**Background**

Hobby pilots who fly freestyle by video goggles crash often and build their own aircraft from separate electronics. A specialist maker, selling through dealers, needs a bare quadcopter frame for 5-inch propellers. The pilot adds motors, boards, camera, aerials and battery. The maker has routing, milling, turning, laser cutting, folding, printing and hand assembly; outside firms mould, cast, extrude, coat and sell fasteners.

**Goals**

- Fly at about 700 g take-off weight, with up to 16 N of thrust from each motor.
- Carry a 250 g battery and a 160 g action camera on top.
- Let a pilot replace one broken arm with hexagon keys while the boards stay in the frame.
- Stand on hard ground with every screw head at least 2 mm clear.

**Constraints**

- Volume: 1,500 frames a year. Works cost: 40 euros at most, packed.
- Mass: 170 g at most, with all fittings.
- Plan size: within 250 x 250 mm with propellers and the pilot's own aerials off.
- Propellers: 127 mm across, with at least 5 mm between discs.
- Motors: up to 29.4 mm across, four M3 threads on a 16 to 19 mm circle.
- Boards: M3 on a 30.5 mm square or M2 on a 20 mm square, in a stack up to 18 mm high.
- Digital video unit: M2 on a 20 or 25.5 mm square, behind the stack.
- Nose camera: 19 or 20 mm wide, M2 side screws, tilt set by hand from 0 to 45 degrees.
- Aerials: one receiver aerial in a 3 mm tube, two more in 3 mm sleeves, and a video aerial on an SMA bulkhead.
- Use: outdoors, with dust, wet grass, vibration and repeated impacts.

## Design

**What the aircraft does to its frame**

Four motors at 16 N lift 64 N. On 0.7 kg that is 64 / 0.7 = 91 m/s², or about 9 g. The 250 g battery then presses down with 23 N and the 160 g action camera with 15 N. Each arm is a cantilever with 16 N at its end. Crash loads have no rating, so parts that get hit should be soft or easy to replace.

**Fitting four discs round a body**

The discs are 127 mm across. With 133 mm from front to rear motor they pass 6 mm apart. A square X on a 225 mm diagonal has 159 mm between motors each way. Its discs then reach to 16 mm from the centreline, which is where the tail of the top plate has its edge. I keep the 225 mm diagonal and widen the X to 181.5 mm across. The disc edges now stay 27 mm from the centreline.

Over the soft tips the frame is about 221 mm wide. From the front tips to the aerial's cap it is about 213 mm long.

**Separate arms that cannot swing**

A one-piece X plate has no joints, but one broken arm scraps it and the boards must come off. I use four separate arms of one outline, two of them turned over.

Each root is clamped between a nose plate below and a deck plate above. Two M3 screws per arm go up into press nuts. Those screws alone would not hold direction: they stand 9 mm apart in 3.2 mm holes, so 0.2 mm of play could move the motor about 2 mm either way. The roots therefore butt on each other at the waist and on a small key between all four. Each arm still slides out along its own axis.

The thrust moment is 16 N x 83 mm = 1.3 N m at the clamp's edge. The root runs on about 26 mm inside that edge, so its inner end presses on the nose plate with about 51 N.

**Sheet: price against stiffness**

Arms and plates are flat, so routing needs no form tools at this volume. The arms are 5 mm thick and the plates 3 mm. All window corners have a radius of 1 mm or more, which suits a 2 mm cutter.

The sheet is carbon-epoxy. Phenolic laminate would be far cheaper, and strong enough for the thrust. Outside the clamp, the arm's worst section is 70 mm from the motor, where it is 11.4 mm wide. Stress there is 16 x 70 / (11.4 x 5² / 6) = 24 MPa, against some 100 MPa for phenolic.

Stiffness rules phenolic out. With a modulus of 7 GPa and a mean second moment of 110 mm⁴, the tip would rise 16 x 83³ / (3 x 7,000 x 110) = 4 mm. That is 4 N/mm, and with a 33 g motor it would ring at about 55 Hz, low enough to disturb the flight controller. Carbon-epoxy is about five times as stiff and strong. The tip rises 4 / 5 = 0.8 mm and rings at about 55 x √5 = 123 Hz.

**Two floors and a bay for the boards**

Two full-length lower plates would carry dead weight at both ends. Instead the nose plate runs forward from the clamp and the deck plate runs back, so the camera's floor lies 8 mm below the electronics' floor.

The deck plate has the 30.5, 20 and 25.5 mm patterns. Turned aluminium standoffs make the bay 23 mm high.

The boards stand on four M3 x 20 studs. One long screw for clamp and boards would make the pilot take off the boards' nut to free an arm. So a 12 mm clamp screw enters a taller press nut from below, and the stud enters it from above. The nut stands 4 mm above the deck and has 5.5 mm of thread: 2.5 mm for each, and 0.5 mm between them. An 18 mm stack on it reaches 22 mm.

The top plate rests on the cheeks and four standoffs. With 23 N near the middle of its 47.9 mm front span, the bending moment is about 275 N mm. At the narrowest place 12 mm of width is left between openings, which gives 275 / (12 x 3² / 6) = 15 MPa. A ribbed EPDM pad, 2 mm thick, carries the battery. Button heads 1.65 mm high would leave 0.35 mm, and a crash could drive one into the battery and start a fire, so the top plate's screws are countersunk flush. The cheeks' steps bar a wider front edge, so the front pair stands 3.9 mm behind it, which leaves 0.5 mm of plate beside the heads.

**Holding the camera**

Two cheeks stand 20 mm apart. Sheet would need angle brackets to take screws in its edge, so I mill the cheeks from 6061-T6 aluminium, 4.6 mm thick, and tap their edges M3. Screws go 5 mm in. A recess leaves a 1.8 mm web beside the camera. Silicone inserts with 0.5 mm flanges take up a 19 mm camera and damp it; a 20 mm camera goes in without them. Friction of the M2 screws holds the tilt.

**Soft parts where it hits the ground**

The tips, the antenna mount and the tail holder are injection-moulded TPU. Printing would avoid moulds, but 6,000 tip guards a year repay one. The guards stand 7 mm below the arms. The nose plate takes 3 mm of that and its button heads 1.65 mm, which leaves 2.35 mm to the ground.

The heads of the motor's four M3 x 8 screws pass through the guard and bear on the arm, so each enters the motor by 8 - 5 = 3 mm. Over the guard's soft web, 0.8 mm thick, they would enter by only 2.2 mm. The guard therefore has an M3 x 6 screw of its own, which goes up into a press nut under the arm's tip. Its head is 7 - 1.5 - 1.2 - 1.65 = 2.65 mm from the ground. It clamps only TPU, which creeps, so it is tightened lightly and threadlocker must keep it in. The nut sits on the same side of the arm as the screw's head, so only its knurl holds it when the guard is pulled.

The antenna mount grips the two tail standoffs with rings and carries a nylon aerial tube and the video aerial's shelf. The tail holder takes the two other sleeves. Aluminium spacers in it carry the screws' pull, since TPU alone would creep and let them loosen.

**Wires**

Three motor leads run along each arm inside a sawn polycarbonate flat tube, taped down and open at both ends. The receiver's aerial runs up the tube. A slot in the top plate takes a cable tie for the battery lead.

**Building it and changing an arm**

The press nuts go into the deck plate and the arms first. The clamp is built belly up: one rear arm, the nose plate, the other rear arm, the key from the nose, then both front arms. Its screws stay half a turn loose until all roots are home. Once they are tight, each stud is turned in until it meets its clamp screw, then back one turn. Middle standoffs, cheeks, antenna mount, top plate, tail holder and camera roof follow, then pad, guards with their screws, covers and tube.

To change an arm, the pilot unscrews its motor, peels off the wire cover, takes out its three screws, slackens the other clamp screws and slides it out. All four studs still hold the boards. The guard and its screw move to the new arm, which is sold with its press nut in place. The nut must lie under the arm, since on top it would lift the motor. Spare arms therefore come in two hands: one for the rear right and front left, the other for the rear left and front right.

**Check against the brief**

- **Flight at 16 N per motor:** met for strength, at 24 MPa against some 5 x 100 = 500 MPa, and the tip rises only 0.8 mm. How the flight controller takes arms that ring at 123 Hz is to be tested, and crash strength is unproven. No phenolic frame may fly.
- **Battery and action camera:** met for strength, against the same 500 MPa. The top plate sees 15 MPa, and the camera roof, 17 mm wide between its slots on a 28.8 mm span, (15 x 28.8 / 4) / (17 x 3² / 6) = 4 MPa; the straps are the pilot's.
- **Arm change:** met with 30.5 mm boards. Hexagon keys take out the three screws, and the boards stay on their studs with their nuts untouched. Missed with 20 mm boards: their M2 screws pass through both plates between the roots, and the arm's inner end strikes one as it slides out. The deck plate needs M2 press nuts and studs for them, which aren't in the model yet.
- **Ground clearance:** met. The arms sag about 0.1 mm under the aircraft's weight, which leaves 2.35 - 0.1 = 2.25 mm. In phenolic they would sag about 0.6 mm and miss it.
- **Mass:** I estimate 164 g with all fittings on. That is only 6 g under the limit of 170 g, too little to call it met on an estimate; to be weighed.
- **Take-off weight:** missed. Frame, battery, action camera and motors already make 164 + 250 + 160 + 4 x 33 = 706 g, without boards or propellers. Will the buyer accept more?
- **Plan size:** met, 221 x 213 mm.
- **Disc gap:** met, 6 mm. Discs of 129.5 mm pass only 3.5 mm apart, and larger ones are barred.
- **Motors:** size and pattern met, with 30 mm of room. All four M3 x 8 screws bear on the arm and enter the motor by 3 mm. The hold of the guard on its own screw, and of that screw's nut in the arm, is to be tested.
- **Boards and video unit:** patterns met. An 18 mm stack fits the 23 mm bay, but its top board must leave room for a nut below the studs' ends, 21.5 mm above the deck. A speed controller may be 42 mm long at most, and one over 39 mm goes in before the cheeks.
- **Camera:** width met; tilt to be tested with each camera.
- **Aerials:** all four have seats. The tube's grip, estimated at 20 N, is to be tested.
- **Outdoor use:** to be tested, for impacts, for rust on the steel screws and for corrosion where aluminium touches carbon-epoxy.
- **Cost:** not costed. One arm outline, flat routed plates and standard fasteners serve it. Carbon-epoxy sheet works against it. Pieces, moulds, assembly and packing must be priced against the 40 euros.
- **Volume:** routing and the moulds suit 1,500 a year.

The buyer's answer on take-off weight holds up the release, and so do the crash tests, the M2 nuts and the costing.

design.py (build123d, millimetres) builds the pieces and their assembly, and ends with product, the parts list, where each made piece names the folder of its shop programs. Its other words: bodies: what moves as one, the first standing still; joins: how the copies of a body hold; joints: a tree, each at 0 in the pose drawn; holds_by: the pair that keeps a setting, or hand, or load; stops: copies that meet at the end of a range; order: each copy with the way it comes from, and how far; show: about six seconds of the product at work; comes_out: pulls right out; tube: a soft hose that may be pinched shut; carries: the load of its use; yearly: how many are made in a year; spec: the ratings, loads, sizes and flows of such a product.

FILE: design.py
"""MK5 Pro 5-inch FPV quadcopter frame, as sold: no motors, boards or camera. Nose toward -X, tail toward +X."""
import math

from build123d import *


# Outlines are lists of corners (x, y, corner radius); those of symmetric pieces give the +Y half.

# ---- Levels
ARM_T = 5
PLATE_T = 3
STANDOFF_L = 23
Z_ARM = 7  # underside of the arms: the guards' toes stand on the floor
Z_BELLY = Z_ARM - PLATE_T
Z_DECK = Z_ARM + ARM_T
Z_BAY = Z_DECK + PLATE_T
Z_TOP = Z_BAY + STANDOFF_L
Z_ROOF = Z_TOP + PLATE_T

# ---- Holes and screw places
M3, M3_CORE, M3_PITCH = 3, 2.5, 0.5
M3_CLEAR = 3.2
M2_CLEAR = 2.2
STACK = 30.5  # flight controller and speed controller, 30.5 x 30.5 M3; 8 mm grommets hold the lower board 4.2 above the arm screws' tips
MINI_STACK = 20  # second board pattern, 20 x 20 M2
VIDEO_X = 48
VIDEO_SQUARES = (20, 25.5)  # digital video unit, 20 x 20 and 25.5 x 25.5 M2
ARM_SCREW = (7, 19)
POST_X = 24.3  # the middle standoffs, behind the centre
HORN_X = 23.6  # the screws in the cheeks' horns, ahead of the centre; their sunk heads stay 0.5 inside the top plate's front edge
POST_Y = 14.3
LEG_X = 25.5  # the screws in the cheeks' legs, ahead of the centre
TAIL_POST = (74.4, 12.2)
CAMERA_W = 20  # between the cheeks; 19 between the inserts
CHEEK_T = 4.6
CHEEK_Y = (CAMERA_W + CHEEK_T) / 2
FOOT_X = -66
ROOF_SCREWS_X = (-60.3, -31.5)
RING_GRIP, TUBE_GRIP, CAP_GRIP, SLEEVE_GRIP = 0.1, 0.2, 0.4, 0.2  # interference of soft pieces, on the diameter
LEAD_IN, EDGE_BREAK = 0.4, 0.2
DRAFT = 1  # on the cores and walls of the moulded pieces; seats that grip have none
NUT_HOLE = 4.2  # broaching nut KF2-M3
NUT_D, NUT_H, NUT_SHANK = 5.6, 1.5, 1.5
STACK_NUT_H = 4  # takes a clamp screw from below and a stud for the boards from above
NUT_GRIP = 0.08  # its knurl is 4.68 over the teeth, which broach their own way; drawn as a plain tight shank

# ---- Arm: origin on the motor's axis, X outward
WHEELBASE = 225
MOTOR_PITCH = 133  # front to rear: 5 inch propellers (127) pass 6 apart, 5.1 inch ones (129.5) 3.5
MOTOR = (MOTOR_PITCH / 2, math.sqrt(WHEELBASE**2 - MOTOR_PITCH**2) / 2)
ARM_ANGLE = 57
TIP = 20.3
PAD_LOBES = [(6.8, 10.7, 4), (-2, 8.9, 7), (-12.2, 11, 4)]
NECK = (-15.5, 4.6, 5)
MOTOR_CIRCLES = (16, 19)  # 22xx and 23xx motors, four M3 on a 16 to 19 circle
SHAFT_HOLE = 7.5
GUARD_NUT_X = 12  # a press nut under the arm takes the tip guard's screw
WAIST_Y = 23.7
CLAMP_X = 29.3
KEY_TIP, KEY_SHOULDER, KEY_HUB = 17.5, (2.5, 15), (3.5, 2.5)
KEY_WAIST, KEY_R = [(1.2, 12.5, 2), (1.2, 5, 2)], 0.8
TONGUE_X, ROOT_Y = 11.5, 8.6  # a tongue runs on to the centre line, 26 inside the clamp's edge
# The root, from the waist round to the outer flank, about the frame's centre. It butts without play on its neighbour at the waist,
# on the key's point and hub and on the opposite tongue, so the arm can't swing either way; it slides out along its own axis.
ROOT = [(15.4, WAIST_Y, 27), (0, WAIST_Y, 0), (0, KEY_TIP, 0), (*KEY_SHOULDER, 2), (13.5, 11.2, 2), (*KEY_HUB, 0.8), (KEY_HUB[0], 0, 0.5),
        (TONGUE_X, 0, 1), (19.5, ROOT_Y, 4), (CLAMP_X, ROOT_Y, 3), (CLAMP_X, 23.5, 30)]

# ---- Lower plates
CLAMP_EDGE = [(-13.5, 26.4, 4), (0, 22.8, 30), (13.5, 26.4, 4)]
NOSE_OUTLINE = [(-69.5, 7, 2), (-72.5, 9.5, 1.5), (-72.5, 15, 1.5), (-62, 17.4, 3), (-56, 14, 8), (-47.5, 14, 10),
                (-41, 16.8, 4), (-CLAMP_X, 17.6, 3), *CLAMP_EDGE, (19.5, 19, 4),
                (28.3, 17, 3), (28.3, 11, 3), (19.5, 9.3, 3), (TONGUE_X, 1.5, 2)]
NOSE_WINDOWS = [[(-62.5, 3.3, 1), (-50.5, 3.3, 1), (-48, 8, 1), (-58.5, 8, 1)],
                [(-46, 3.3, 1), (-34.5, 3.3, 1), (-31, 8, 1), (-40.5, 8, 1)]]
BELLY_WINDOW = [(-12, 2, 1.5), (-18.8, 8.8, 2), (-24.5, 8, 2)]  # between the front tongues
BAY_WINDOW = [(-12, 2, 1.5), (-18.8, 8.8, 2), (-26.5, 8, 2)]  # over it: lets air at the speed controller
KEY_WINDOW = [(-3.3, 4, 1.5), (3.3, 4, 1.5), (7.3, 7.8, 2), (7.3, 13, 2), (-7.3, 13, 2), (-7.3, 7.8, 2)]  # where both plates clamp nothing
DECK_OUTLINE = [(-CLAMP_X, 17, 1.5), *CLAMP_EDGE, (29.5, 16.2, 6), (37, 18.8, 3), (44, 13.9, 8), (54, 13.7, 8),
                (61, 17.6, 6), (70, 17.6, 10), (78.5, 14.5, 4), (78.5, 8.5, 2), (75.5, 6, 2)]
DECK_WINDOW = [(29.5, 4.8, 1.5), (53, 4.8, 1.5)]
DECK_TAIL_WINDOW = [(57, 2, 1), (66, 2, 1), (69.5, 7.3, 1), (57, 7.3, 1)]

# ---- Top plates and battery pad
TOP_FRONT_X = -27.5
TOP_OUTLINE = [(TOP_FRONT_X, 16.3, 2.5), (-16, 16.8, 20), (19, 16.8, 4), (25.5, 19, 3), (29, 15.5, 3), (64.5, 13.6, 8),
               (72, 16.4, 5), (78.6, 16.2, 3.5), (78.6, 8.5, 3), (71.5, 6.5, 3)]
TOP_NOTCH = [(-16.5, 2.4), (-3, 2.4), (-16.5, 11.5)]
TOP_WINDOWS = [[(-4, 9.3), (3, 1), (10, 9.3)], [(12, 2.4), (25, 2.4), (16.5, 10.8)],
               [(31.5, 2.8), (48, 2.8), (50.8, 8.3), (28.5, 8.3)]]
WINDOW_R = 1
TIE_SLOT_X, TIE_SLOT = 57, (14, 2.6)  # for a cable tie round the battery lead
RAIL_SLOT_AT, RAIL_SLOT = (3, 13.1), (31, 3)  # lightens the rails under the pad
PAD_T = 2  # keeps the battery off the plate and its flush screws
PAD_OUTLINE = [(-15.5, 2.4, 0.5), (-4.5, 2.4, 0.5), (-15.5, 10.5, 0.5), (-15.5, 15.8, 0.5), (19, 15.8, 1), (21.5, 11, 2),
               (27, 11, 2), (28, 11.8, 2), (53, 11, 1.5), (55.5, 7, 2), (55.5, 2, 0.5), (49.5, 2, 1.5)]
RIB_PITCH, RIB_GROOVE, RIB_DEPTH, RIB_COUNT = 2.4, 1, 0.5, 12
ROOF_OUTLINE = [(-61, 7.5, 2), (-63.8, 9.8, 2), (-63.8, 15.4, 3), (-58.5, 15.4, 3), (-56, 13.4, 3), (-36, 13.4, 3),
                (-33.5, 15.4, 3), (-27.8, 15.4, 3)]
GILLS_X, GILL_Y, GILL, GILL_ANGLE = (-53.5, -46, -38.5), 9.2, (5.4, 2.4), 65
ROOF_SLOTS_X, ROOF_SLOT_Y, ROOF_SLOT = (-54.3, -38.3), 3.7, (6.5, 2.2)

# ---- Cheek: X along the frame, Y the height above the floor, Z outward from the camera
STEP_R = 1.6
STEP_X = TOP_FRONT_X - STEP_R
CHEEK_OUTLINE = [(-70.5, Z_ARM, 0), (-70.2, 18.5, 3), (-77.2, 25, 0.8), (-71.5, 34.8, 28), (-64.3, Z_ROOF, 0.8),
                 (-57.5, Z_ROOF, 1), (-55.5, 38.3, 2), (-37.5, 38.3, 3), (-34.3, Z_ROOF, 1), (STEP_X, Z_ROOF, 0),
                 (STEP_X, Z_TOP, STEP_R), (-19.5, Z_TOP, 0), (-19.5, 34, 1), (-23.6, 27, 3), (-20, Z_BAY, 0), (-29, Z_BAY, 0),
                 (-31.8, 31.2, 4.5), (-44, 31.2, 20), (-52, 28.6, 8), (-61.3, 15.5, 5), (-61.3, Z_ARM, 0)]
WEB_T = 1.8  # what the recess leaves
BAR_BACK = [(-70, 29.8, 20), (-73.6, 23.5, 1)]
BOSS_Z, ARCH_Z = 32.2, 35.6  # the plate keeps its full thickness above these; the boss takes the front roof screw
RECESS = [(-68.5, 17.5, 1), (-62.3, 17.5, 1.5), (-52.8, 30, 8), (-44, 32.6, 20), (-35, 32.6, 4), (-28, 30.5, 1), (-28, ARCH_Z, 1),
          (-54, ARCH_Z, 1), (-56.5, BOSS_Z, 1), (-68, BOSS_Z, 1), *BAR_BACK, (-68.5, 19.5, 2)]
CHEEK_WINDOW = [(-71.5, 22.2, 0.9), (-66.6, 25.4, 1), (-66.5, 28.7, 2), (-63.9, 33.6, 0.9), (-65.5, 35.2, 0.9), *BAR_BACK]
ARCH_SLIT = [(-53, 30.6, 0.85), (-44, 33.1, 20), (-35, 33.1, 4), (-28.6, 31.2, 0.85), (-28.6, ARCH_Z, 0.85), (-53, ARCH_Z, 1)]
PIVOT, PIVOT_D = (-59.3, 28.4), 4.6  # the camera's M2 side screw and washer squeeze the insert and hold the tilt
SPARE_PIVOT = (-64.2, 26.8)  # for a 20 mm camera, with the inserts out
TILT_SLOTS = [((-64.8, 23.1), (-60.8, 23.6)), ((-66.8, 19.6), (-63.4, 19.6))]  # other places for the camera's M2 screw
INSERT_FLANGE, INSERT_T = 7.5, 0.5
INSERT_LIP, INSERT_LIP_T = 5.8, 0.8
# The screws go 5 into the cheeks; the tap runs on by its two pitches of lead and by the scatter of screw and plates
TAP_DEPTH, LEG_TAP_DEPTH, DRILL_SPARE = 6.4, 7.5, 0.8

# ---- Standoff
STANDOFF_D, STANDOFF_CHAMFER, STANDOFF_THREAD = 5, 0.2, 8

# ---- Wire cover: a length of the trade's flat tube for three motor leads, taped to the arm
COVER_L, COVER_END = 54, -21
COVER_W, COVER_TOP_W, COVER_H, COVER_WALL = 9.4, 8.2, 4, 0.5
COVER_FOOT_R, COVER_R = 0.9, 1.6
COVER_SHIFT = 0.3  # toward the waist

# ---- Tip guard: the arm's X and Y, Z from the floor. The TPU pieces are moulded, not printed
SOLE_T, SOLE_ROUND, SOLE_HOLE = 2.8, 0.6, 5.5
SOLE_OUTLINE = [(-15.9, 5.8, 3), (-12.2, 11.2, 4), (-2, 10.1, 7), (7.1, 11.6, 4.8), (TIP + 1, 0, 2)]
HEEL_X, HEEL, HEEL_Z = -12.8, (5, 16), 2.4
HEEL_CORE, HEEL_WALL = (2.8, 13.6), 1.1
# Sections of the toe's skid, from the arm's underside to the floor
SKID = [(Z_ARM, [(6.5, 10.4, 2), (14.6, 7.9, 5), (24.9, 0, 2.5)]), (3.8, [(8, 9.3, 2), (15, 7, 5), (24.8, 0, 2.6)]),
        (1, [(12, 4.8, 2), (16.4, 5.2, 3), (24.5, 0, 2.7)]), (0, [(13.8, 3, 1.4), (17.4, 3.9, 2), (23.8, 0, 2.4)])]
TOE_X, TOE_H, TOE_ROUND = 13.2, 6.2, 1.2
TOE_LIP = 0.9  # along the arm: the toe's lip hooks 0.55 over both flanks of the point, and slopes back as a lead-in
MOTOR_ROOM = 30  # above the arm the toe keeps clear of 2207 and 2306 motors, 29.4 across at most
SEAT_D, SEAT_T = 10, 1.2  # a boss round the arm's press nut, and its floor, which the guard's screw clamps on the nut
SOLE_FLOOR = 0.8  # sole and skid are cored from below, up to this web
SOLE_CORE = [(-10.2, 9.8, 1.5), (-2, 9.1, 7), (7.7, 10.1, 3), (14.8, 3.4, 5), (22.5, 0, 1.2)]
HEAD_ROOM = 6  # round the heads of the screws underneath

# ---- Antenna mount, tube and cap
TUBE_D, TUBE_BORE, TUBE_L, TUBE_ANGLE = 3, 2, 100, 55.3
TUBE_FOOT = (73.7, 18.4)
CUP_TOP, CUP_FRONT = 20.3, 1  # the tube's end stands on the square floor of a cup, which is open in front
LEAD_SLOT_X, LEAD_SLOT_W = 74.3, 1.3  # the aerial's lead bends out through the cup's floor
CAP_D, CAP_L, CAP_DEPTH, CAP_R = 4.4, 16.5, 15, 2
RING_D = 8
RINGS = ((Z_BAY, 4.5), (27.3, 4))  # underside, height
MOUNT_W, MOUNT_WALL, MOUNT_X, MOUNT_TOP, MOUNT_R, CROWN_R = 23.5, 1.4, 77.4, 35, 4, 2.5
MOUNT_SIDE = [(MOUNT_X, Z_BAY, 0), (84, Z_BAY, 0.5), (84.3, 17, 1), (92, 21, 0.6), (86, 27, 1), (86.8, 30.8, 3),
              (82.5, MOUNT_TOP, 5), (MOUNT_X, MOUNT_TOP, CROWN_R)]
LUG_X, LUG_ANGLE = 83, 35  # each ring runs out into the side wall
SILL_X, SILL_FRONT, SILL_BACK = 72.5, 2, 8
# The socket is a strap between two beds, each open on its other side, so the mould's halves form it; some 20 N slide the tube
SOCKET_L, SOCKET_W, SOCKET_MOUTH, SOCKET_LEAD = 19.5, 6, 3.4, 1
STRAP_Z, SHUT_OFF = (27.1, 30.9), 3  # underside and top at the wall, and the angle at which the halves meet there
TUBE_GAP = 3.4
SILL_CORE_Y = (3.2, 7.8)  # the sill is cored from below on each side of the tube
# A shelf square to the tube takes the video aerial's SMA bulkhead (1/4-36, nut 8 across flats), so far aside that a 15 mm head clears the tube
SHELF_AT, SHELF_T = 10, 2  # along the tube
SMA_HOLE, SMA_ACROSS, SMA_Y = 6.6, 7.5, 5.2  # cored upright
COAX_WAY = (2, 1.5)  # under the sill, for its lead

# ---- Tail holder, for the two aerials of a diversity receiver
HOLDER_T = 2.4
SLEEVE_D, SLEEVE_L = 4.5, 2  # spacers carry the tail screws' pull through the soft holder
LEAD_WINDOW_X, LEAD_WINDOW = 81, (2.6, 3)  # each prong has a closed socket for a 3 mm aerial sleeve; its lead leaves below
PRONG_LEAD = 4  # the socket's outer half opens out, so that it grips with some 25 N
HOLDER_OUTLINE = [(63.5, 14, 1), (78.3, 14, 1)]
HOLDER_WINDOW_X, HOLDER_WINDOW = 72, (17.5, 9.5)
PRONG = [(63.5, 15, 4.4, 2.8), (72.5, 16, 6.8, 5), (81.5, 16.2, 7, 6), (90.3, 16.2, 6.2, 6.2)]  # x, y, width, height
PRONG_END, PRONG_FULLNESS = 2, 0.42
HOLDER_STEP = [(60, 21, 0), (73, 21, 0), (73, 17.6, 0), (78.8, 15, 3.5)]

# ---- Screws: button heads ISO 7380; the arm clamp's are countersunk, ISO 10642, and centre themselves in the nose plate; the top plate's are too, to lie flush under the battery
ROOF_SCREW_L, BODY_SCREW_L, TAIL_SCREW_L, ARM_SCREW_L, LEG_SCREW_L, STACK_SCREW_L = 8, 8, 10, 14, 16, 12
TOP_SCREW_L, GUARD_SCREW_L = 8, 6
STUD_L, STUD_GRIP, STUD_KEY_AF = 20, 2.5, 1.5  # the stud ends one turn above the clamp screw's tip
HEAD_D, HEAD_H, HEAD_RIM, HEAD_FLAT, KEY_AF, KEY_DEPTH = 5.7, 1.65, 0.25, 2.6, 2, 1
SUNK_HEAD_D, TIP_CHAMFER = 6.72, 0.35


def mirrored(corners):
    return [(x, -y, *r) for x, y, *r in reversed(corners)]


def whole(half):
    return half + [c for c in mirrored(half) if c[1] != 0]


def pair(x, y):
    return [(x, y), (x, -y)]


def four(x, y, centre=0):
    return pair(centre - x, y) + pair(centre + x, y)


def profile(corners, radius=0):
    """A face with rounded corners, facing +Z."""
    if sum(a[0] * b[1] - a[1] * b[0] for a, b in zip(corners, corners[1:] + corners[:1])) < 0:
        corners = corners[::-1]
    with BuildSketch(mode=Mode.PRIVATE) as sketch:
        with BuildLine():
            FilletPolyline([c[:2] for c in corners], radius=[c[2] if len(c) > 2 else radius for c in corners], close=True)
        make_face()
    return sketch.sketch


def on_arm(x, y, *radius):
    """A point of the frame in the rear right arm's own axes."""
    v = Vector(x - MOTOR[0], y - MOTOR[1]).rotate(Axis.Z, -ARM_ANGLE)
    return (v.X, v.Y, *radius)


def on_tube(along, across=0):
    """X and Z of a point measured from the antenna tube's foot; across is toward the tail."""
    v = Vector(along, -across).rotate(Axis.Z, TUBE_ANGLE)
    return (TUBE_FOOT[0] + v.X, TUBE_FOOT[1] + v.Y)


def along_tube(z, across=0):
    """How far along the tube that height is reached."""
    return (z - on_tube(0, across)[1]) / math.sin(math.radians(TUBE_ANGLE))


def tube_plane(along):
    x, z = on_tube(along)
    return Plane((x, 0, z), x_dir=(0, 1, 0), z_dir=Vector(1, 0, 0).rotate(Axis.Y, -TUBE_ANGLE))


ARM_OUTLINE = [(TIP, 0, 0.8), *PAD_LOBES, NECK, *[on_arm(*c) for c in ROOT], *mirrored([*PAD_LOBES, NECK])]
STACK_SCREWS = four(STACK / 2, STACK / 2)
ARM_SCREWS = four(*ARM_SCREW)
LEG_SCREWS = pair(-LEG_X, CHEEK_Y)
MIDDLE_POSTS = pair(POST_X, POST_Y)
TAIL_POSTS = pair(*TAIL_POST)
FOOT_SCREWS = pair(FOOT_X, CHEEK_Y)
ROOF_SCREWS = [p for x in ROOF_SCREWS_X for p in pair(x, CHEEK_Y)]
TOP_SCREWS = pair(-HORN_X, CHEEK_Y) + MIDDLE_POSTS + TAIL_POSTS
MINI_HOLES = four(MINI_STACK / 2, MINI_STACK / 2)
VIDEO_HOLES = [p for side in VIDEO_SQUARES for p in four(side / 2, side / 2, VIDEO_X)]
# Tapped holes in a cheek's edge: x, height of the mouth, way in, depth; the rear roof screw's runs out into the arch's slit
CHEEK_TAPS = [*[(x, Z_ROOF, -1, TAP_DEPTH) for x in ROOF_SCREWS_X], (-HORN_X, Z_TOP, -1, TAP_DEPTH),
              (FOOT_X, Z_ARM, 1, TAP_DEPTH), (-LEG_X, Z_BAY, 1, LEG_TAP_DEPTH)]


def motor_slots(width=M3_CLEAR):
    with BuildSketch(mode=Mode.PRIVATE) as sketch:
        with PolarLocations(sum(MOTOR_CIRCLES) / 4, 4, start_angle=45):
            SlotCenterToCenter((MOTOR_CIRCLES[1] - MOTOR_CIRCLES[0]) / 2, width)
    return sketch.sketch


def both_sides(windows, radius=0):
    return [profile(c, radius) for w in windows for c in (w, mirrored(w))]


def make_arm():
    """One outline serves all four corners: two are turned over before their press nuts go in, which makes two hands."""
    with BuildPart() as arm:
        with BuildSketch():
            add(profile(ARM_OUTLINE))
            add(motor_slots(), mode=Mode.SUBTRACT)
            # a cheek's screw stands at one end of this slot and a standoff's at the other
            leg, post = Vector(on_arm(LEG_X, CHEEK_Y)), Vector(on_arm(POST_X, POST_Y))
            SlotCenterPoint((leg + post) / 2, post, M3_CLEAR, mode=Mode.SUBTRACT)
        extrude(amount=ARM_T)
        Hole(SHAFT_HOLE / 2)
        with Locations((GUARD_NUT_X, 0)):
            Hole(NUT_HOLE / 2)
        with Locations(on_arm(*ARM_SCREW), on_arm(STACK / 2, STACK / 2)):
            Hole(M3_CLEAR / 2)
    return arm.part


def make_root_key():
    """Its two points fill the vees between the front and rear roots, and the four tongues bear on its hub."""
    side = [(*KEY_SHOULDER, KEY_R), *KEY_WAIST, (*KEY_HUB, KEY_R)]
    end = [*[(-x, y, r) for x, y, r in reversed(side)], (0, KEY_TIP, KEY_R), *side]
    with BuildPart() as key:
        extrude(profile(whole(end)), amount=ARM_T)
    return key.part


def make_nose_plate():
    with BuildPart() as plate:
        with BuildSketch():
            add(profile(whole(NOSE_OUTLINE)))
            add([*both_sides([*NOSE_WINDOWS, KEY_WINDOW]), profile(whole(BELLY_WINDOW))], mode=Mode.SUBTRACT)
        extrude(amount=PLATE_T)
        with Locations(from_below(STACK_SCREWS + ARM_SCREWS, 0)):
            CounterSinkHole(M3_CLEAR / 2, SUNK_HEAD_D / 2, counter_sink_angle=90)
        with Locations(LEG_SCREWS + MIDDLE_POSTS + FOOT_SCREWS):
            Hole(M3_CLEAR / 2)
        with Locations(MINI_HOLES):
            Hole(M2_CLEAR / 2)
    return plate.part


def make_deck_plate():
    with BuildPart() as plate:
        with BuildSketch():
            add(profile(whole(DECK_OUTLINE)))
            add([profile(whole(w)) for w in (DECK_WINDOW, BAY_WINDOW)] + both_sides([DECK_TAIL_WINDOW, KEY_WINDOW]), mode=Mode.SUBTRACT)
        extrude(amount=PLATE_T)
        with Locations(STACK_SCREWS + ARM_SCREWS):
            Hole(NUT_HOLE / 2)
        with Locations(LEG_SCREWS + MIDDLE_POSTS + TAIL_POSTS):
            Hole(M3_CLEAR / 2)
        with Locations(MINI_HOLES + VIDEO_HOLES):
            Hole(M2_CLEAR / 2)
    return plate.part


def make_top_plate():
    with BuildPart() as plate:
        with BuildSketch():
            add(profile(whole(TOP_OUTLINE)))
            add(both_sides([TOP_NOTCH, *TOP_WINDOWS], WINDOW_R), mode=Mode.SUBTRACT)
            with Locations((TIE_SLOT_X, 0)):
                SlotOverall(*TIE_SLOT, mode=Mode.SUBTRACT)
            with Locations(pair(*RAIL_SLOT_AT)):
                SlotOverall(*RAIL_SLOT, mode=Mode.SUBTRACT)
        extrude(amount=PLATE_T)
        with Locations(from_above(TOP_SCREWS, PLATE_T)):
            CounterSinkHole(M3_CLEAR / 2, SUNK_HEAD_D / 2, counter_sink_angle=90)
    return plate.part


def make_camera_roof():
    with BuildPart() as roof:
        with BuildSketch():
            add(profile(whole(ROOF_OUTLINE)))
            for side in (1, -1):
                with Locations([(x, side * GILL_Y) for x in GILLS_X]):
                    SlotOverall(*GILL, rotation=side * GILL_ANGLE, mode=Mode.SUBTRACT)
                with Locations([(x, side * ROOF_SLOT_Y) for x in ROOF_SLOTS_X]):
                    SlotOverall(*ROOF_SLOT, mode=Mode.SUBTRACT)
        extrude(amount=PLATE_T)
        with Locations(ROOF_SCREWS):
            Hole(M3_CLEAR / 2)
    return roof.part


def make_battery_pad():
    with BuildPart() as pad:
        with BuildSketch():
            add(profile(whole(PAD_OUTLINE)))
            add(both_sides(TOP_WINDOWS, WINDOW_R), mode=Mode.SUBTRACT)
        extrude(amount=PAD_T)
        span = pad.part.bounding_box()
        with BuildSketch(Plane.XY.offset(PAD_T)):
            with Locations((span.center().X, 0)), GridLocations(0, RIB_PITCH, 1, RIB_COUNT):
                Rectangle(span.size.X + 2, RIB_GROOVE)
        extrude(amount=-RIB_DEPTH, mode=Mode.SUBTRACT)
    return pad.part


def cheek_openings():
    with BuildSketch(mode=Mode.PRIVATE) as sketch:
        add([profile(CHEEK_WINDOW), profile(ARCH_SLIT)])
        for a, b in TILT_SLOTS:
            SlotCenterPoint((Vector(a) + Vector(b)) / 2, b, M2_CLEAR)
    return sketch.sketch


def make_left_cheek():
    with BuildPart() as cheek:
        extrude(profile(CHEEK_OUTLINE), amount=CHEEK_T)
        with BuildSketch(Plane.XY.offset(CHEEK_T)):
            add(profile(RECESS))
        extrude(amount=WEB_T - CHEEK_T, mode=Mode.SUBTRACT)
        extrude(cheek_openings(), amount=CHEEK_T, dir=(0, 0, 1), mode=Mode.SUBTRACT)
        with Locations(PIVOT):
            Hole(PIVOT_D / 2)
        with Locations(SPARE_PIVOT):
            Hole(M2_CLEAR / 2)
        for x, height, way, depth in CHEEK_TAPS:
            with Locations(Plane((x, height, CHEEK_T / 2), z_dir=(0, -way, 0))):
                Hole(M3 / 2, depth)
                Hole(M3_CORE / 2, depth + DRILL_SPARE)
    return cheek.part


def make_right_cheek():
    with BuildPart() as cheek:
        add(make_left_cheek())
        mirror(about=Plane.XY, mode=Mode.REPLACE)
    return cheek.part


def make_camera_insert():
    """Soft grommet between cheek and camera: it damps the picture and takes up a 19 mm camera."""
    with BuildPart() as insert:
        with BuildSketch():
            Circle(INSERT_FLANGE / 2)
        extrude(amount=-INSERT_T)
        with BuildSketch():
            Circle(PIVOT_D / 2)
        extrude(amount=WEB_T)
        with BuildSketch(Plane.XY.offset(WEB_T)):
            Circle(INSERT_LIP / 2)
        extrude(amount=INSERT_LIP_T)
        chamfer(insert.edges().sort_by(Axis.Z)[-1], LEAD_IN)
        Hole(M2_CLEAR / 2)
    return insert.part


def make_standoff():
    with BuildPart() as post:
        with BuildSketch():
            Circle(STANDOFF_D / 2)
        extrude(amount=STANDOFF_L)
        chamfer(post.edges().filter_by(GeomType.CIRCLE), STANDOFF_CHAMFER)
        Hole(M3_CORE / 2)
        with Locations(Plane.XY.offset(STANDOFF_L), Plane.YX):
            Hole(M3 / 2, STANDOFF_THREAD)
    return post.part


def cover_section(wall=0):
    half = [(COVER_W / 2 - wall, wall, COVER_FOOT_R - wall), (COVER_TOP_W / 2 - wall, COVER_H - wall, COVER_R - wall)]
    return profile(half + [(-x, y, r) for x, y, r in reversed(half)])


def make_wire_cover():
    with BuildPart() as cover:
        with BuildSketch(Plane.YZ):
            add(cover_section())
            add(cover_section(COVER_WALL), mode=Mode.SUBTRACT)
        extrude(amount=-COVER_L)
    return cover.part


def make_tip_guard():
    """A sole under the motor pad and a toe round the arm's point; its lip holds it until its own screw goes into the arm's press nut.
    The heads of the motor's four M3x8 pass through the sole and clamp the motor on the bare arm."""
    with BuildPart() as guard:
        with BuildSketch(Plane.XY.offset(Z_ARM)):
            add(profile(whole(SOLE_OUTLINE)))
        extrude(amount=-SOLE_T, taper=DRAFT)
        fillet(guard.edges().group_by(Axis.Z)[0], SOLE_ROUND)
        with BuildSketch(Plane.XY.offset(Z_ARM)), Locations((HEEL_X, 0)):
            RectangleRounded(*HEEL, 2 * HEEL_WALL)
        extrude(amount=HEEL_Z - Z_ARM, taper=DRAFT)
        fillet(guard.edges().group_by(Axis.Z)[0], HEEL_WALL)
        with BuildSketch(Plane.XY.offset(Z_ARM)), Locations((HEEL_X, 0)):
            RectangleRounded(*HEEL_CORE, HEEL_WALL)
        extrude(amount=HEEL_Z + HEEL_WALL - Z_ARM, taper=DRAFT, mode=Mode.SUBTRACT)
        for z, half in SKID:
            with BuildSketch(Plane.XY.offset(z)):
                add(profile(whole(half)))
        loft()
        with BuildPart() as toe:
            with BuildSketch(Plane.XY.offset(Z_ARM)):
                add(profile(whole(SKID[0][1])))
            extrude(amount=TOE_H, taper=DRAFT)
            fillet(toe.edges().group_by(Axis.Z)[-1], TOE_ROUND)
            split(bisect_by=Plane.YZ.offset(TOE_X))
            with BuildSketch(Plane.XY.offset(Z_ARM)):
                add(profile(ARM_OUTLINE))
            extrude(amount=ARM_T, mode=Mode.SUBTRACT)
            with BuildSketch(Plane.XY.offset(Z_DECK)), Locations((-TOE_LIP, 0)):
                add(profile(ARM_OUTLINE))
            extrude(amount=TOE_H, dir=(TOE_LIP, 0, TOE_H - ARM_T), mode=Mode.SUBTRACT)
            with BuildSketch(Plane.XY.offset(Z_DECK)):
                Circle(MOTOR_ROOM / 2)
            extrude(amount=TOE_H, mode=Mode.SUBTRACT)
        extrude(profile(whole(SOLE_CORE)), amount=Z_ARM - SOLE_FLOOR, taper=DRAFT, mode=Mode.SUBTRACT)
        with BuildSketch(Plane.XY.offset(Z_ARM)), Locations((GUARD_NUT_X, 0)):
            Circle(SEAT_D / 2)
        extrude(amount=-NUT_H - SEAT_T)
        with BuildSketch(Plane.XY.offset(Z_ARM)), Locations((GUARD_NUT_X, 0)):
            Circle(HEAD_ROOM / 2)
        extrude(amount=-NUT_H, mode=Mode.SUBTRACT)
        with Locations((GUARD_NUT_X, 0)):
            Hole(M3_CLEAR / 2)
        extrude(motor_slots(HEAD_ROOM), amount=Z_ARM, mode=Mode.SUBTRACT)
        Hole(SOLE_HOLE / 2)
    return guard.part


def aerial_socket(plane, depth, lead):
    """The room for a 3 mm aerial tube, from its floor on the plane to its mouth."""
    r = (TUBE_D - TUBE_GRIP) / 2
    with BuildPart(mode=Mode.PRIVATE) as socket:
        with BuildSketch(Plane.XZ):
            add(profile([(0, 0), (r, 0), (r, depth - lead), (SOCKET_MOUTH / 2, depth), (0, depth)]))
        revolve(axis=Axis.Z)
    return plane * socket.part


def strap_band():
    """The heights between which the socket is closed in front and open behind, in X and Z."""
    ends = [(x, (x - MOUNT_X) * math.tan(math.radians(SHUT_OFF))) for x in (SILL_X - 1, MOUNT_X + MOUNT_W)]
    return profile([(x, STRAP_Z[0] - rise) for x, rise in ends] + [(x, STRAP_Z[1] + rise) for x, rise in reversed(ends)])


def tube_windows():
    """The socket's openings, from the tube's axis to the front over the beds and to the rear behind the strap."""
    axis = [on_tube(along_tube(z)) for z in (CUP_TOP, Z_TOP)]
    front, rear = (profile([*axis, (x, Z_TOP), (x, CUP_TOP)]) for x in (SILL_X, MOUNT_X + MOUNT_W - 1))
    with BuildPart(mode=Mode.PRIVATE) as windows:
        with BuildSketch(Plane.XZ):
            add([front - strap_band(), rear & strap_band()])
        extrude(amount=TUBE_GAP / 2, both=True)
    return windows.part


def upper_core():
    """The hood above the shelf, open behind."""
    with BuildPart(mode=Mode.PRIVATE) as core:
        with BuildSketch(Plane.YZ.offset(MOUNT_X + MOUNT_WALL)), Locations((0, MOUNT_TOP - MOUNT_WALL)):
            RectangleRounded(MOUNT_W - 2 * MOUNT_WALL, STANDOFF_L, MOUNT_R - MOUNT_WALL, align=(Align.CENTER, Align.MAX))
        extrude(amount=MOUNT_W, taper=-DRAFT)
        split(bisect_by=tube_plane(SHELF_AT + SHELF_T))
    return core.part


def lower_core():
    """The hood under the shelf, the shelf's hole and two pockets under the sill's slope, all open below."""
    back, x, top = MOUNT_X + MOUNT_WALL, SILL_X + MOUNT_WALL, Z_BAY + SILL_BACK - MOUNT_WALL
    with BuildPart(mode=Mode.PRIVATE) as core:
        with BuildSketch(Plane.XY.offset(Z_BAY)), Locations((back, 0)):
            Rectangle(MOUNT_W, MOUNT_W - 2 * MOUNT_WALL, align=(Align.MIN, Align.CENTER))
        extrude(amount=MOUNT_TOP - Z_BAY, taper=DRAFT)
        split(bisect_by=tube_plane(SHELF_AT), keep=Keep.BOTTOM)
        with BuildSketch(Plane.XY.offset(Z_BAY)), Locations((on_tube(SHELF_AT + SHELF_T / 2, SMA_ACROSS)[0], SMA_Y)):
            Circle(SMA_HOLE / 2)
        extrude(amount=MOUNT_TOP - Z_BAY)
        split(bisect_by=tube_plane(SHELF_AT + SHELF_T), keep=Keep.BOTTOM)
        with BuildSketch(Plane.XZ.offset(SILL_CORE_Y[0]), Plane.XZ.offset(-SILL_CORE_Y[1])):
            add(profile([(x, Z_BAY), (x, Z_BAY + COAX_WAY[1]), (MOUNT_X + 1, top), (back + 1, top), (back + 1, Z_BAY)]))
        extrude(amount=SILL_CORE_Y[1] - SILL_CORE_Y[0])
    return core.part


def make_antenna_mount():
    """Two rings on each tail standoff carry a hooded wall with the tube's socket and the video aerial's shelf."""
    x, y = TAIL_POST
    with BuildPart() as mount:
        with BuildSketch(Plane.XZ):
            add(profile(MOUNT_SIDE))
        extrude(amount=MOUNT_W / 2, both=True)
        with BuildSketch(Plane.YZ.offset(MOUNT_X)), Locations((0, MOUNT_TOP)):
            RectangleRounded(MOUNT_W, 2 * STANDOFF_L, MOUNT_R, align=(Align.CENTER, Align.MAX))
        extrude(amount=MOUNT_W, taper=DRAFT, mode=Mode.INTERSECT)
        with BuildSketch(Plane.XZ):
            add(profile([(SILL_X, Z_BAY), (MOUNT_X, Z_BAY), (MOUNT_X, Z_BAY + SILL_BACK), (SILL_X, Z_BAY + SILL_FRONT)]))
        extrude(amount=y - RING_D / 2 + 1, both=True)
        add([upper_core(), lower_core()], mode=Mode.SUBTRACT)
        # one rib holds the cup and the socket
        with BuildSketch(Plane.XZ):
            back = [on_tube(along, SOCKET_W / 2) for along in (0, SOCKET_L)]
            crown = on_tube(along_tube(MOUNT_TOP - MOUNT_WALL / 2, -SOCKET_W / 2), -SOCKET_W / 2)
            lip = on_tube(along_tube(CUP_TOP, -CUP_FRONT), -CUP_FRONT)
            add(profile([(SILL_X, Z_BAY), *back, on_tube(SOCKET_L), crown, (MOUNT_X + 1, MOUNT_TOP - MOUNT_WALL), (MOUNT_X + 1, CUP_TOP),
                         lip, (SILL_X, TUBE_FOOT[1])]))
        extrude(amount=SOCKET_W / 2, both=True)
        lug = [(x, y - RING_D / 2), (MOUNT_X + 1, y - RING_D / 2), (MOUNT_X + 1, MOUNT_W / 2 - 1), (LUG_X, MOUNT_W / 2 - 1),
               (x + RING_D / 2 * math.sin(math.radians(LUG_ANGLE)), y + RING_D / 2 * math.cos(math.radians(LUG_ANGLE)))]
        for z, height in RINGS:
            with BuildSketch(Plane.XY.offset(z)):
                with Locations(TAIL_POSTS):
                    Circle(RING_D / 2)
                add(both_sides([lug]))
            extrude(amount=height)
        add(tube_windows(), mode=Mode.SUBTRACT)
        add(aerial_socket(tube_plane(0), SOCKET_L, SOCKET_LEAD), mode=Mode.SUBTRACT)
        with BuildSketch(Plane.YZ.offset(LEAD_SLOT_X)):
            with Locations((0, Z_BAY)):
                Rectangle(LEAD_SLOT_W, CUP_TOP - Z_BAY, align=(Align.CENTER, Align.MIN))
            with Locations((SMA_Y, Z_BAY)):
                Rectangle(*COAX_WAY, align=(Align.CENTER, Align.MIN))
        extrude(amount=SILL_X - LEAD_SLOT_X, mode=Mode.SUBTRACT)
        with Locations([(*p, MOUNT_TOP) for p in TAIL_POSTS]):
            Hole((STANDOFF_D - RING_GRIP) / 2, STANDOFF_L)
    return mount.part


def lead_windows():
    """From below into the foot of each prong's socket."""
    _, y, _, height = PRONG[-1]
    with BuildPart(mode=Mode.PRIVATE) as windows:
        with BuildSketch(Plane.XY.offset(Z_DECK + TUBE_D / 2)), Locations(pair(LEAD_WINDOW_X, y)):
            Rectangle(*LEAD_WINDOW)
        extrude(amount=-height, taper=-DRAFT)
    return windows.part


def prong_sockets():
    x, y = PRONG[-1][:2]
    return [aerial_socket(Plane((*p, Z_DECK), z_dir=(1, 0, 0)), x - LEAD_WINDOW_X, PRONG_LEAD) for p in pair(LEAD_WINDOW_X, y)]


def make_tail_holder():
    with BuildPart() as holder:
        for x, y, width, height in PRONG:
            with BuildSketch(Plane.YZ.offset(x)), Locations((y, Z_DECK)):
                RectangleRounded(width, height, PRONG_FULLNESS * height)
        loft()
        fillet(holder.faces().sort_by(Axis.X)[-1].edges(), PRONG_END)
        mirror(about=Plane.XZ)
        with BuildSketch(Plane.XY.offset(Z_DECK)):
            add(profile(whole(HOLDER_OUTLINE)))
            with Locations((HOLDER_WINDOW_X, 0)):
                SlotOverall(*HOLDER_WINDOW, rotation=90, mode=Mode.SUBTRACT)
        extrude(amount=-HOLDER_T)
        # the deck plate's tail lies in this step
        with BuildSketch(Plane.XY.offset(Z_DECK)):
            add(profile(whole(HOLDER_STEP)))
        extrude(amount=PLATE_T + 1, mode=Mode.SUBTRACT)
        with Locations(from_below(TAIL_POSTS, Z_DECK - HOLDER_T - 1)):
            CounterBoreHole((SLEEVE_D - SLEEVE_GRIP) / 2, HEAD_ROOM / 2, 1)
        add([lead_windows(), *prong_sockets()], mode=Mode.SUBTRACT)
    return holder.part


def make_antenna_tube():
    with BuildPart() as tube:
        with BuildSketch():
            Circle(TUBE_D / 2)
            Circle(TUBE_BORE / 2, mode=Mode.SUBTRACT)
        extrude(amount=TUBE_L)
    return tube.part


def make_antenna_cap():
    with BuildPart() as cap:
        with BuildSketch():
            Circle(CAP_D / 2)
        extrude(amount=CAP_L)
        fillet(cap.edges().sort_by(Axis.Z)[-1], CAP_R)
        with Locations(Plane.YX):
            Hole((TUBE_D - CAP_GRIP) / 2, CAP_DEPTH)
        chamfer(cap.edges().group_by(Axis.Z)[0].sort_by(SortBy.RADIUS)[0], EDGE_BREAK)
    return cap.part


def make_screw(length):
    """ISO 7380 M3."""
    with BuildPart() as screw:
        with BuildSketch(Plane.XZ):
            with BuildLine():
                Polyline((HEAD_FLAT / 2, HEAD_H), (0, HEAD_H), (0, -length), (M3 / 2 - TIP_CHAMFER, -length), (M3 / 2, TIP_CHAMFER - length),
                         (M3 / 2, 0), (HEAD_D / 2, 0), (HEAD_D / 2, HEAD_RIM))
                RadiusArc((HEAD_D / 2, HEAD_RIM), (HEAD_FLAT / 2, HEAD_H), -M3)
            make_face()
        revolve(axis=Axis.Z)
        with BuildSketch(Plane.XY.offset(HEAD_H)):
            RegularPolygon(KEY_AF / 2, 6, major_radius=False)
        extrude(amount=-KEY_DEPTH, mode=Mode.SUBTRACT)
    return screw.part


def make_sunk_screw(length):
    """ISO 10642 M3."""
    with BuildPart() as screw:
        with BuildSketch(Plane.XZ):
            add(profile([(0, 0), (0, -length), (M3 / 2 - TIP_CHAMFER, -length), (M3 / 2, TIP_CHAMFER - length),
                         (M3 / 2, (M3 - SUNK_HEAD_D) / 2), (SUNK_HEAD_D / 2, 0)]))
        revolve(axis=Axis.Z)
        with BuildSketch():
            RegularPolygon(KEY_AF / 2, 6, major_radius=False)
        extrude(amount=-KEY_DEPTH, mode=Mode.SUBTRACT)
    return screw.part


def make_tail_spacer():
    with BuildPart() as spacer:
        with BuildSketch():
            Circle(SLEEVE_D / 2)
        extrude(amount=SLEEVE_L)
        Hole(M3_CLEAR / 2)
    return spacer.part


def make_stud():
    """M3 set screw; its foot is at the origin and its socket on top."""
    with BuildPart() as stud:
        with BuildSketch():
            Circle(M3 / 2)
        extrude(amount=STUD_L)
        chamfer(stud.edges().filter_by(GeomType.CIRCLE), TIP_CHAMFER)
        with BuildSketch(Plane.XY.offset(STUD_L)):
            RegularPolygon(STUD_KEY_AF / 2, 6, major_radius=False)
        extrude(amount=-KEY_DEPTH, mode=Mode.SUBTRACT)
    return stud.part


def make_press_nut(height=NUT_H):
    with BuildPart() as nut:
        with BuildSketch():
            Circle(NUT_D / 2)
        extrude(amount=height)
        chamfer(nut.edges().sort_by(Axis.Z)[-1], EDGE_BREAK)
        with BuildSketch():
            Circle((NUT_HOLE + NUT_GRIP) / 2)
        extrude(amount=-NUT_SHANK)
        Hole(M3 / 2)
    return nut.part


def corner(z, thickness=None):
    """Places at the rear right, front left, rear left and front right motor; a piece of that thickness is turned over on the last two."""
    places = []
    for sx, sy in ((1, 1), (-1, -1), (1, -1), (-1, 1)):
        heading = math.degrees(math.atan2(sy * math.sin(math.radians(ARM_ANGLE)), sx * math.cos(math.radians(ARM_ANGLE))))
        place = Location((sx * MOTOR[0], sy * MOTOR[1], z), (0, 0, heading))
        places.append(place * Location((0, 0, thickness), (180, 0, 0)) if thickness and sx != sy else place)
    return places


def from_above(points, z):
    return [Location((*p, z)) for p in points]


def from_below(points, z):
    return [Location((*p, z), (180, 0, 0)) for p in points]

if __name__ == "__main__":
    arm, guard, cover, post, insert, nut = make_arm(), make_tip_guard(), make_wire_cover(), make_standoff(), make_camera_insert(), make_press_nut()
    screw = {length: make_screw(length) for length in (ROOF_SCREW_L, BODY_SCREW_L, TAIL_SCREW_L, LEG_SCREW_L, GUARD_SCREW_L)}
    screw |= {length: make_sunk_screw(length) for length in (ARM_SCREW_L, STACK_SCREW_L)}
    assembly = Compound(children=[
        Location((0, 0, Z_BELLY)) * make_nose_plate(),  # Nose plate-1
        *[place * arm for place in corner(Z_ARM, ARM_T)],  # Arm
        Location((0, 0, Z_ARM)) * make_root_key(),  # Root key-1
        Location((0, 0, Z_DECK)) * make_deck_plate(),  # Deck plate-1
        *[place * nut for place in from_above(ARM_SCREWS, Z_BAY) + [c * Location((GUARD_NUT_X, 0, 0), (180, 0, 0)) for c in corner(Z_ARM)]],  # Press nut
        *[place * make_press_nut(STACK_NUT_H) for place in from_above(STACK_SCREWS, Z_BAY)],  # Stack nut
        *[place * make_stud() for place in from_above(STACK_SCREWS, Z_BAY + STACK_NUT_H - STUD_GRIP)],  # Stud
        *[place * screw[STACK_SCREW_L] for place in from_below(STACK_SCREWS, Z_BELLY)],  # Stack screw
        *[place * screw[ARM_SCREW_L] for place in from_below(ARM_SCREWS, Z_BELLY)],  # Arm screw
        Location((0, -CAMERA_W / 2, 0), (90, 0, 0)) * make_left_cheek(),  # Left cheek-1
        Location((0, CAMERA_W / 2, 0), (90, 0, 0)) * make_right_cheek(),  # Right cheek-1
        *[Location((PIVOT[0], side * CAMERA_W / 2, PIVOT[1]), (-90 * side, 0, 0)) * insert for side in (-1, 1)],  # Camera insert
        *[place * post for place in from_above(MIDDLE_POSTS + TAIL_POSTS, Z_BAY)],  # Standoff
        *[place * screw[LEG_SCREW_L] for place in from_below(LEG_SCREWS + MIDDLE_POSTS, Z_BELLY)],  # Leg screw
        Location() * make_tail_holder(),  # Tail holder-1
        *[place * make_tail_spacer() for place in from_below(TAIL_POSTS, Z_DECK)],  # Tail spacer
        *[place * screw[TAIL_SCREW_L] for place in from_below(TAIL_POSTS, Z_DECK - SLEEVE_L)],  # Tail screw
        Location() * make_antenna_mount(),  # Antenna mount-1
        Location((0, 0, Z_TOP)) * make_top_plate(),  # Top plate-1
        *[place * screw[BODY_SCREW_L] for place in from_below(FOOT_SCREWS, Z_BELLY)],  # Body screw
        *[place * make_sunk_screw(TOP_SCREW_L) for place in from_above(TOP_SCREWS, Z_ROOF)],  # Top screw
        Location((0, 0, Z_ROOF)) * make_camera_roof(),  # Camera roof-1
        *[place * screw[ROOF_SCREW_L] for place in from_above(ROOF_SCREWS, Z_ROOF + PLATE_T)],  # Roof screw
        Location((0, 0, Z_ROOF)) * make_battery_pad(),  # Battery pad-1
        *[place * guard for place in corner(0)],  # Tip guard
        *[place * Location((GUARD_NUT_X, 0, -NUT_H - SEAT_T), (180, 0, 0)) * screw[GUARD_SCREW_L] for place in corner(Z_ARM)],  # Guard screw
        *[place * Location((COVER_END, side * COVER_SHIFT)) * cover for place, side in zip(corner(Z_DECK), (1, 1, -1, -1))],  # Wire cover
        Location(tube_plane(0)) * make_antenna_tube(),  # Antenna tube-1
        Location(tube_plane(TUBE_L - CAP_DEPTH)) * make_antenna_cap(),  # Antenna cap-1
    ])


def copies(name, first, last):
    return [f"{name}-{k}" for k in range(first, last + 1)]


def tapped(mouth, end):
    return {"male": False, "d": M3, "pitch": M3_PITCH, "from": list(mouth), "to": list(end)}


def arm_steps(arm, screw):
    """An arm slides in along its axis until its root butts, and takes its two screws at once."""
    way = corner(0)[arm - 1].x_axis.direction
    return [{"put": [f"@arm {arm}"], "from": list(way), "travel": 45}, *screw_steps(screw)]


def screw_steps(k):
    return [{"put": [f"Arm screw-{k}"], "from": DOWN, "travel": 20}, {"put": [f"Stack screw-{k}"], "from": DOWN, "travel": 20}]


UP, DOWN, AHEAD = [0, 0, 1], [0, 0, -1], [-1, 0, 0]
TUBE_WAY = list(tube_plane(0).z_dir)
CARBON = {"material": "3K twill carbon-epoxy laminate", "finish": "#202022 plastic"}
ORANGE_TPU = {"material": "TPU", "finish": "#ffab14 plastic"}
ALLOY = "aluminium 6061-T6"
ANODISED = "#303034 anodised"

product = {
    "name": "MK5 Pro FPV quadcopter frame",
    "yearly": 1500,
    "pieces": {
        "Arm": {"folder": "arm", **CARBON},
        "Root key": {"folder": "root_key", **CARBON},
        "Nose plate": {"folder": "nose_plate", **CARBON},
        "Deck plate": {"folder": "deck_plate", **CARBON},
        "Top plate": {"folder": "top_plate", **CARBON},
        "Camera roof": {"folder": "camera_roof", **CARBON},
        "Left cheek": {"folder": "left_cheek", "material": ALLOY, "finish": ANODISED},
        "Right cheek": {"folder": "right_cheek", "material": ALLOY, "finish": ANODISED},
        "Standoff": {"folder": "standoff", "material": ALLOY, "finish": ANODISED},
        "Camera insert": {"folder": "camera_insert", "material": "silicone", "finish": "black rubber"},
        "Battery pad": {"folder": "battery_pad", "material": "rubber EPDM", "finish": "black rubber"},
        "Wire cover": {"folder": "wire_cover", "material": "PC", "finish": "#2e2c2c plastic"},
        "Tip guard": {"folder": "tip_guard", **ORANGE_TPU},
        "Antenna mount": {"folder": "antenna_mount", **ORANGE_TPU},
        "Tail holder": {"folder": "tail_holder", **ORANGE_TPU},
        "Antenna tube": {"folder": "antenna_tube", "material": "PA6", "finish": "black plastic"},
        "Antenna cap": {"bought": f"rubber end cap for {TUBE_D} mm tube, {CAP_DEPTH} deep", "material": "rubber EPDM", "finish": "black rubber", "grams": 0.2},
        "Press nut": {"bought": "knurled broaching nut KF2-M3", "material": "steel", "finish": "zinc steel", "grams": 0.3,
                      "threads": [tapped((0, 0, NUT_H), (0, 0, -NUT_SHANK))]},
        "Stack nut": {"bought": f"knurled broaching standoff M3, {STACK_NUT_H} high, threaded through", "material": "steel", "finish": "zinc steel", "grams": 0.6,
                      "threads": [tapped((0, 0, STACK_NUT_H), (0, 0, -NUT_SHANK))]},
        "Stud": {"bought": f"hexagon socket set screw M3x{STUD_L} with threadlocker", "material": "steel", "finish": "blackened steel", "grams": 1.1,
                 "threads": [{"male": True, "d": M3, "pitch": M3_PITCH, "from": [0, 0, STUD_L], "to": [0, 0, 0]}]},
        "Tail spacer": {"bought": f"plain spacer {SLEEVE_D} x {M3_CLEAR} x {SLEEVE_L}", "material": ALLOY, "finish": ANODISED, "grams": 0.04},
        # The screws come with a dry patch of threadlocker and are tightened to 0.35 N m; the guard screws only until their heads seat, since they bear on TPU
        "Stack screw": {"bought": f"ISO10642 M3x{STACK_SCREW_L} with threadlocker", "finish": "zinc steel"},
        "Arm screw": {"bought": f"ISO10642 M3x{ARM_SCREW_L} with threadlocker", "finish": "zinc steel"},
        "Leg screw": {"bought": f"ISO7380 M3x{LEG_SCREW_L} with threadlocker", "finish": "blackened steel"},
        "Tail screw": {"bought": f"ISO7380 M3x{TAIL_SCREW_L} with threadlocker", "finish": "blackened steel"},
        "Body screw": {"bought": f"ISO7380 M3x{BODY_SCREW_L} with threadlocker", "finish": "blackened steel"},
        "Top screw": {"bought": f"ISO10642 M3x{TOP_SCREW_L} with threadlocker", "finish": "blackened steel"},
        "Guard screw": {"bought": f"ISO7380 M3x{GUARD_SCREW_L} with threadlocker", "finish": "blackened steel"},
        "Roof screw": {"bought": f"ISO7380 M3x{ROOF_SCREW_L} with threadlocker", "finish": "blackened steel"},
    },
    "bodies": {"frame": [], "tube": ["Antenna tube-1"], "cap": ["Antenna cap-1"]},
    "joins": [
        *[[nut, "Deck plate-1", "press"] for nut in copies("Press nut", 1, 4) + copies("Stack nut", 1, 4)],
        *[[f"Press nut-{k + 4}", f"Arm-{k}", "press"] for k in range(1, 5)],
        *[[f"Stud-{k}", f"Stack nut-{k}", "glue"] for k in range(1, 5)],  # threadlocker
        *[[f"Tip guard-{k}", f"Arm-{k}", "snap"] for k in range(1, 5)],
        *[[f"Wire cover-{k}", f"Arm-{k}", "glue"] for k in range(1, 5)],  # double-sided tape
        ["Battery pad-1", "Top plate-1", "glue"],  # a self-adhesive back
        ["Camera insert-1", "Left cheek-1", "snap"],
        ["Camera insert-2", "Right cheek-1", "snap"],
        *[["Antenna mount-1", post, "press"] for post in copies("Standoff", 3, 4)],
        *[[spacer, "Tail holder-1", "press"] for spacer in copies("Tail spacer", 1, 2)],
    ],
    # The frame is sold without drives, boards or cables; the wire covers, studs and tube are ready for the owner's.
    # The tube and its cap are push fits that come off to thread the receiver's aerial.
    "joints": [
        {"name": "antenna tube", "type": "slide", "on": "frame", "moves": "tube", "at": list(tube_plane(SHELF_AT).origin), "axis": TUBE_WAY,
         "range": [0, 30], "comes_out": True, "holds_by": ["Antenna mount-1", "Antenna tube-1"]},
        {"name": "antenna cap", "type": "slide", "on": "tube", "moves": "cap", "at": list(tube_plane(TUBE_L).origin), "axis": TUBE_WAY,
         "range": [0, 20], "comes_out": True, "holds_by": ["Antenna cap-1", "Antenna tube-1"]},
    ],
    "stops": [{"joint": "antenna tube", "at": 0, "between": ["Antenna tube-1", "Antenna mount-1"]},
              {"joint": "antenna cap", "at": 0, "between": ["Antenna cap-1", "Antenna tube-1"]}],
    "order": [
        {"group": "deck", "steps": [{"put": ["Deck plate-1"]}, {"put": copies("Press nut", 1, 4) + copies("Stack nut", 1, 4), "from": UP, "travel": 10}]},
        *[{"group": f"arm {k}", "steps": [{"put": [f"Arm-{k}"]}, {"put": [f"Press nut-{k + 4}"], "from": DOWN, "travel": 10}]} for k in range(1, 5)],
        {"group": "left side", "steps": [{"put": ["Left cheek-1"]}, {"put": ["Camera insert-1"], "from": [0, 1, 0], "travel": 10}]},
        {"group": "right side", "steps": [{"put": ["Right cheek-1"]}, {"put": ["Camera insert-2"], "from": [0, -1, 0], "travel": 10}]},
        {"group": "mount", "steps": [{"put": ["Antenna mount-1"]}, {"put": copies("Standoff", 3, 4), "from": UP, "travel": 30}]},
        {"group": "holder", "steps": [{"put": ["Tail holder-1"]}, {"put": copies("Tail spacer", 1, 2), "from": UP, "travel": 10}]},
        # The clamp is built belly up, round one arm. Its screws stay half a turn loose until all four roots are pushed home on the key.
        {"put": ["@deck"]},
        {"put": ["@arm 1"], "from": DOWN, "travel": 15},
        {"put": ["Nose plate-1"], "from": DOWN, "travel": 15},
        *screw_steps(3),
        *arm_steps(3, screw=4),
        {"put": ["Root key-1"], "from": AHEAD, "travel": 85},
        *arm_steps(2, screw=2),
        *arm_steps(4, screw=1),
        {"put": copies("Stud", 1, 4), "from": UP, "travel": 25},
        {"put": ["Standoff-1"], "from": UP, "travel": 30},
        {"put": ["Leg screw-3"], "from": DOWN, "travel": 22},
        {"put": ["Standoff-2"], "from": UP, "travel": 30},
        {"put": ["Leg screw-4"], "from": DOWN, "travel": 22},
        # The cheeks slide on from the nose, so they can follow a speed controller that reaches under their horns (42 long at most).
        {"put": ["@left side"], "from": AHEAD, "travel": 60},
        {"put": ["Leg screw-2", "Body screw-2"], "from": DOWN, "travel": 22},
        {"put": ["@right side"], "from": AHEAD, "travel": 60},
        {"put": ["Leg screw-1", "Body screw-1"], "from": DOWN, "travel": 22},
        # The mount's rings hold the tail standoffs, and the top plate fixes them before the holder is screwed on.
        {"put": ["@mount"], "from": UP, "travel": 30},
        {"put": ["Top plate-1"], "from": UP, "travel": 15},
        {"put": copies("Top screw", 1, 6), "from": UP, "travel": 14},
        {"put": ["@holder"], "from": DOWN, "travel": 15},
        {"put": copies("Tail screw", 1, 2), "from": DOWN, "travel": 16},
        {"put": ["Camera roof-1"], "from": UP, "travel": 15},
        {"put": copies("Roof screw", 1, 4), "from": UP, "travel": 14},
        {"put": ["Battery pad-1"], "from": UP, "travel": 15},
        {"put": copies("Tip guard", 1, 4), "from": DOWN, "travel": 15},
        {"put": copies("Guard screw", 1, 4), "from": DOWN, "travel": 12},
        {"put": copies("Wire cover", 1, 4), "from": UP, "travel": 15},
        {"put": ["Antenna tube-1"], "from": TUBE_WAY, "travel": 40},
        {"put": ["Antenna cap-1"], "from": TUBE_WAY, "travel": 25},
    ],
    "show": [
        {"move": {"antenna cap": 20}, "seconds": 1.5},
        {"move": {"antenna tube": 30}, "seconds": 1.5},
        {"move": {"antenna tube": 0}, "seconds": 1.5},
        {"move": {"antenna cap": 0}, "seconds": 1.5},
    ],
    "carries": [{"on": ["Battery pad-1"], "newtons": 2.5}, {"on": ["Camera roof-1"], "newtons": 1.6}],  # 250 g battery, 160 g action camera
    "spec": {"grams": 164,
             "mates": [["Deck plate-1", f"holes {STACK}"], ["Arm-1", f"PCD {MOTOR_CIRCLES[0]}"]],
             # full thrust of a 2207 motor on a 5-inch propeller, and the battery and action camera at the 9 g that it gives
             "loads": [*[{"on": f"Arm-{k + 1}", "newtons": 16, "way": UP, "at": list(place.position)} for k, place in enumerate(corner(Z_DECK))],
                       {"on": "Battery pad-1", "newtons": 23, "way": DOWN}, {"on": "Camera roof-1", "newtons": 15, "way": DOWN}]},
}
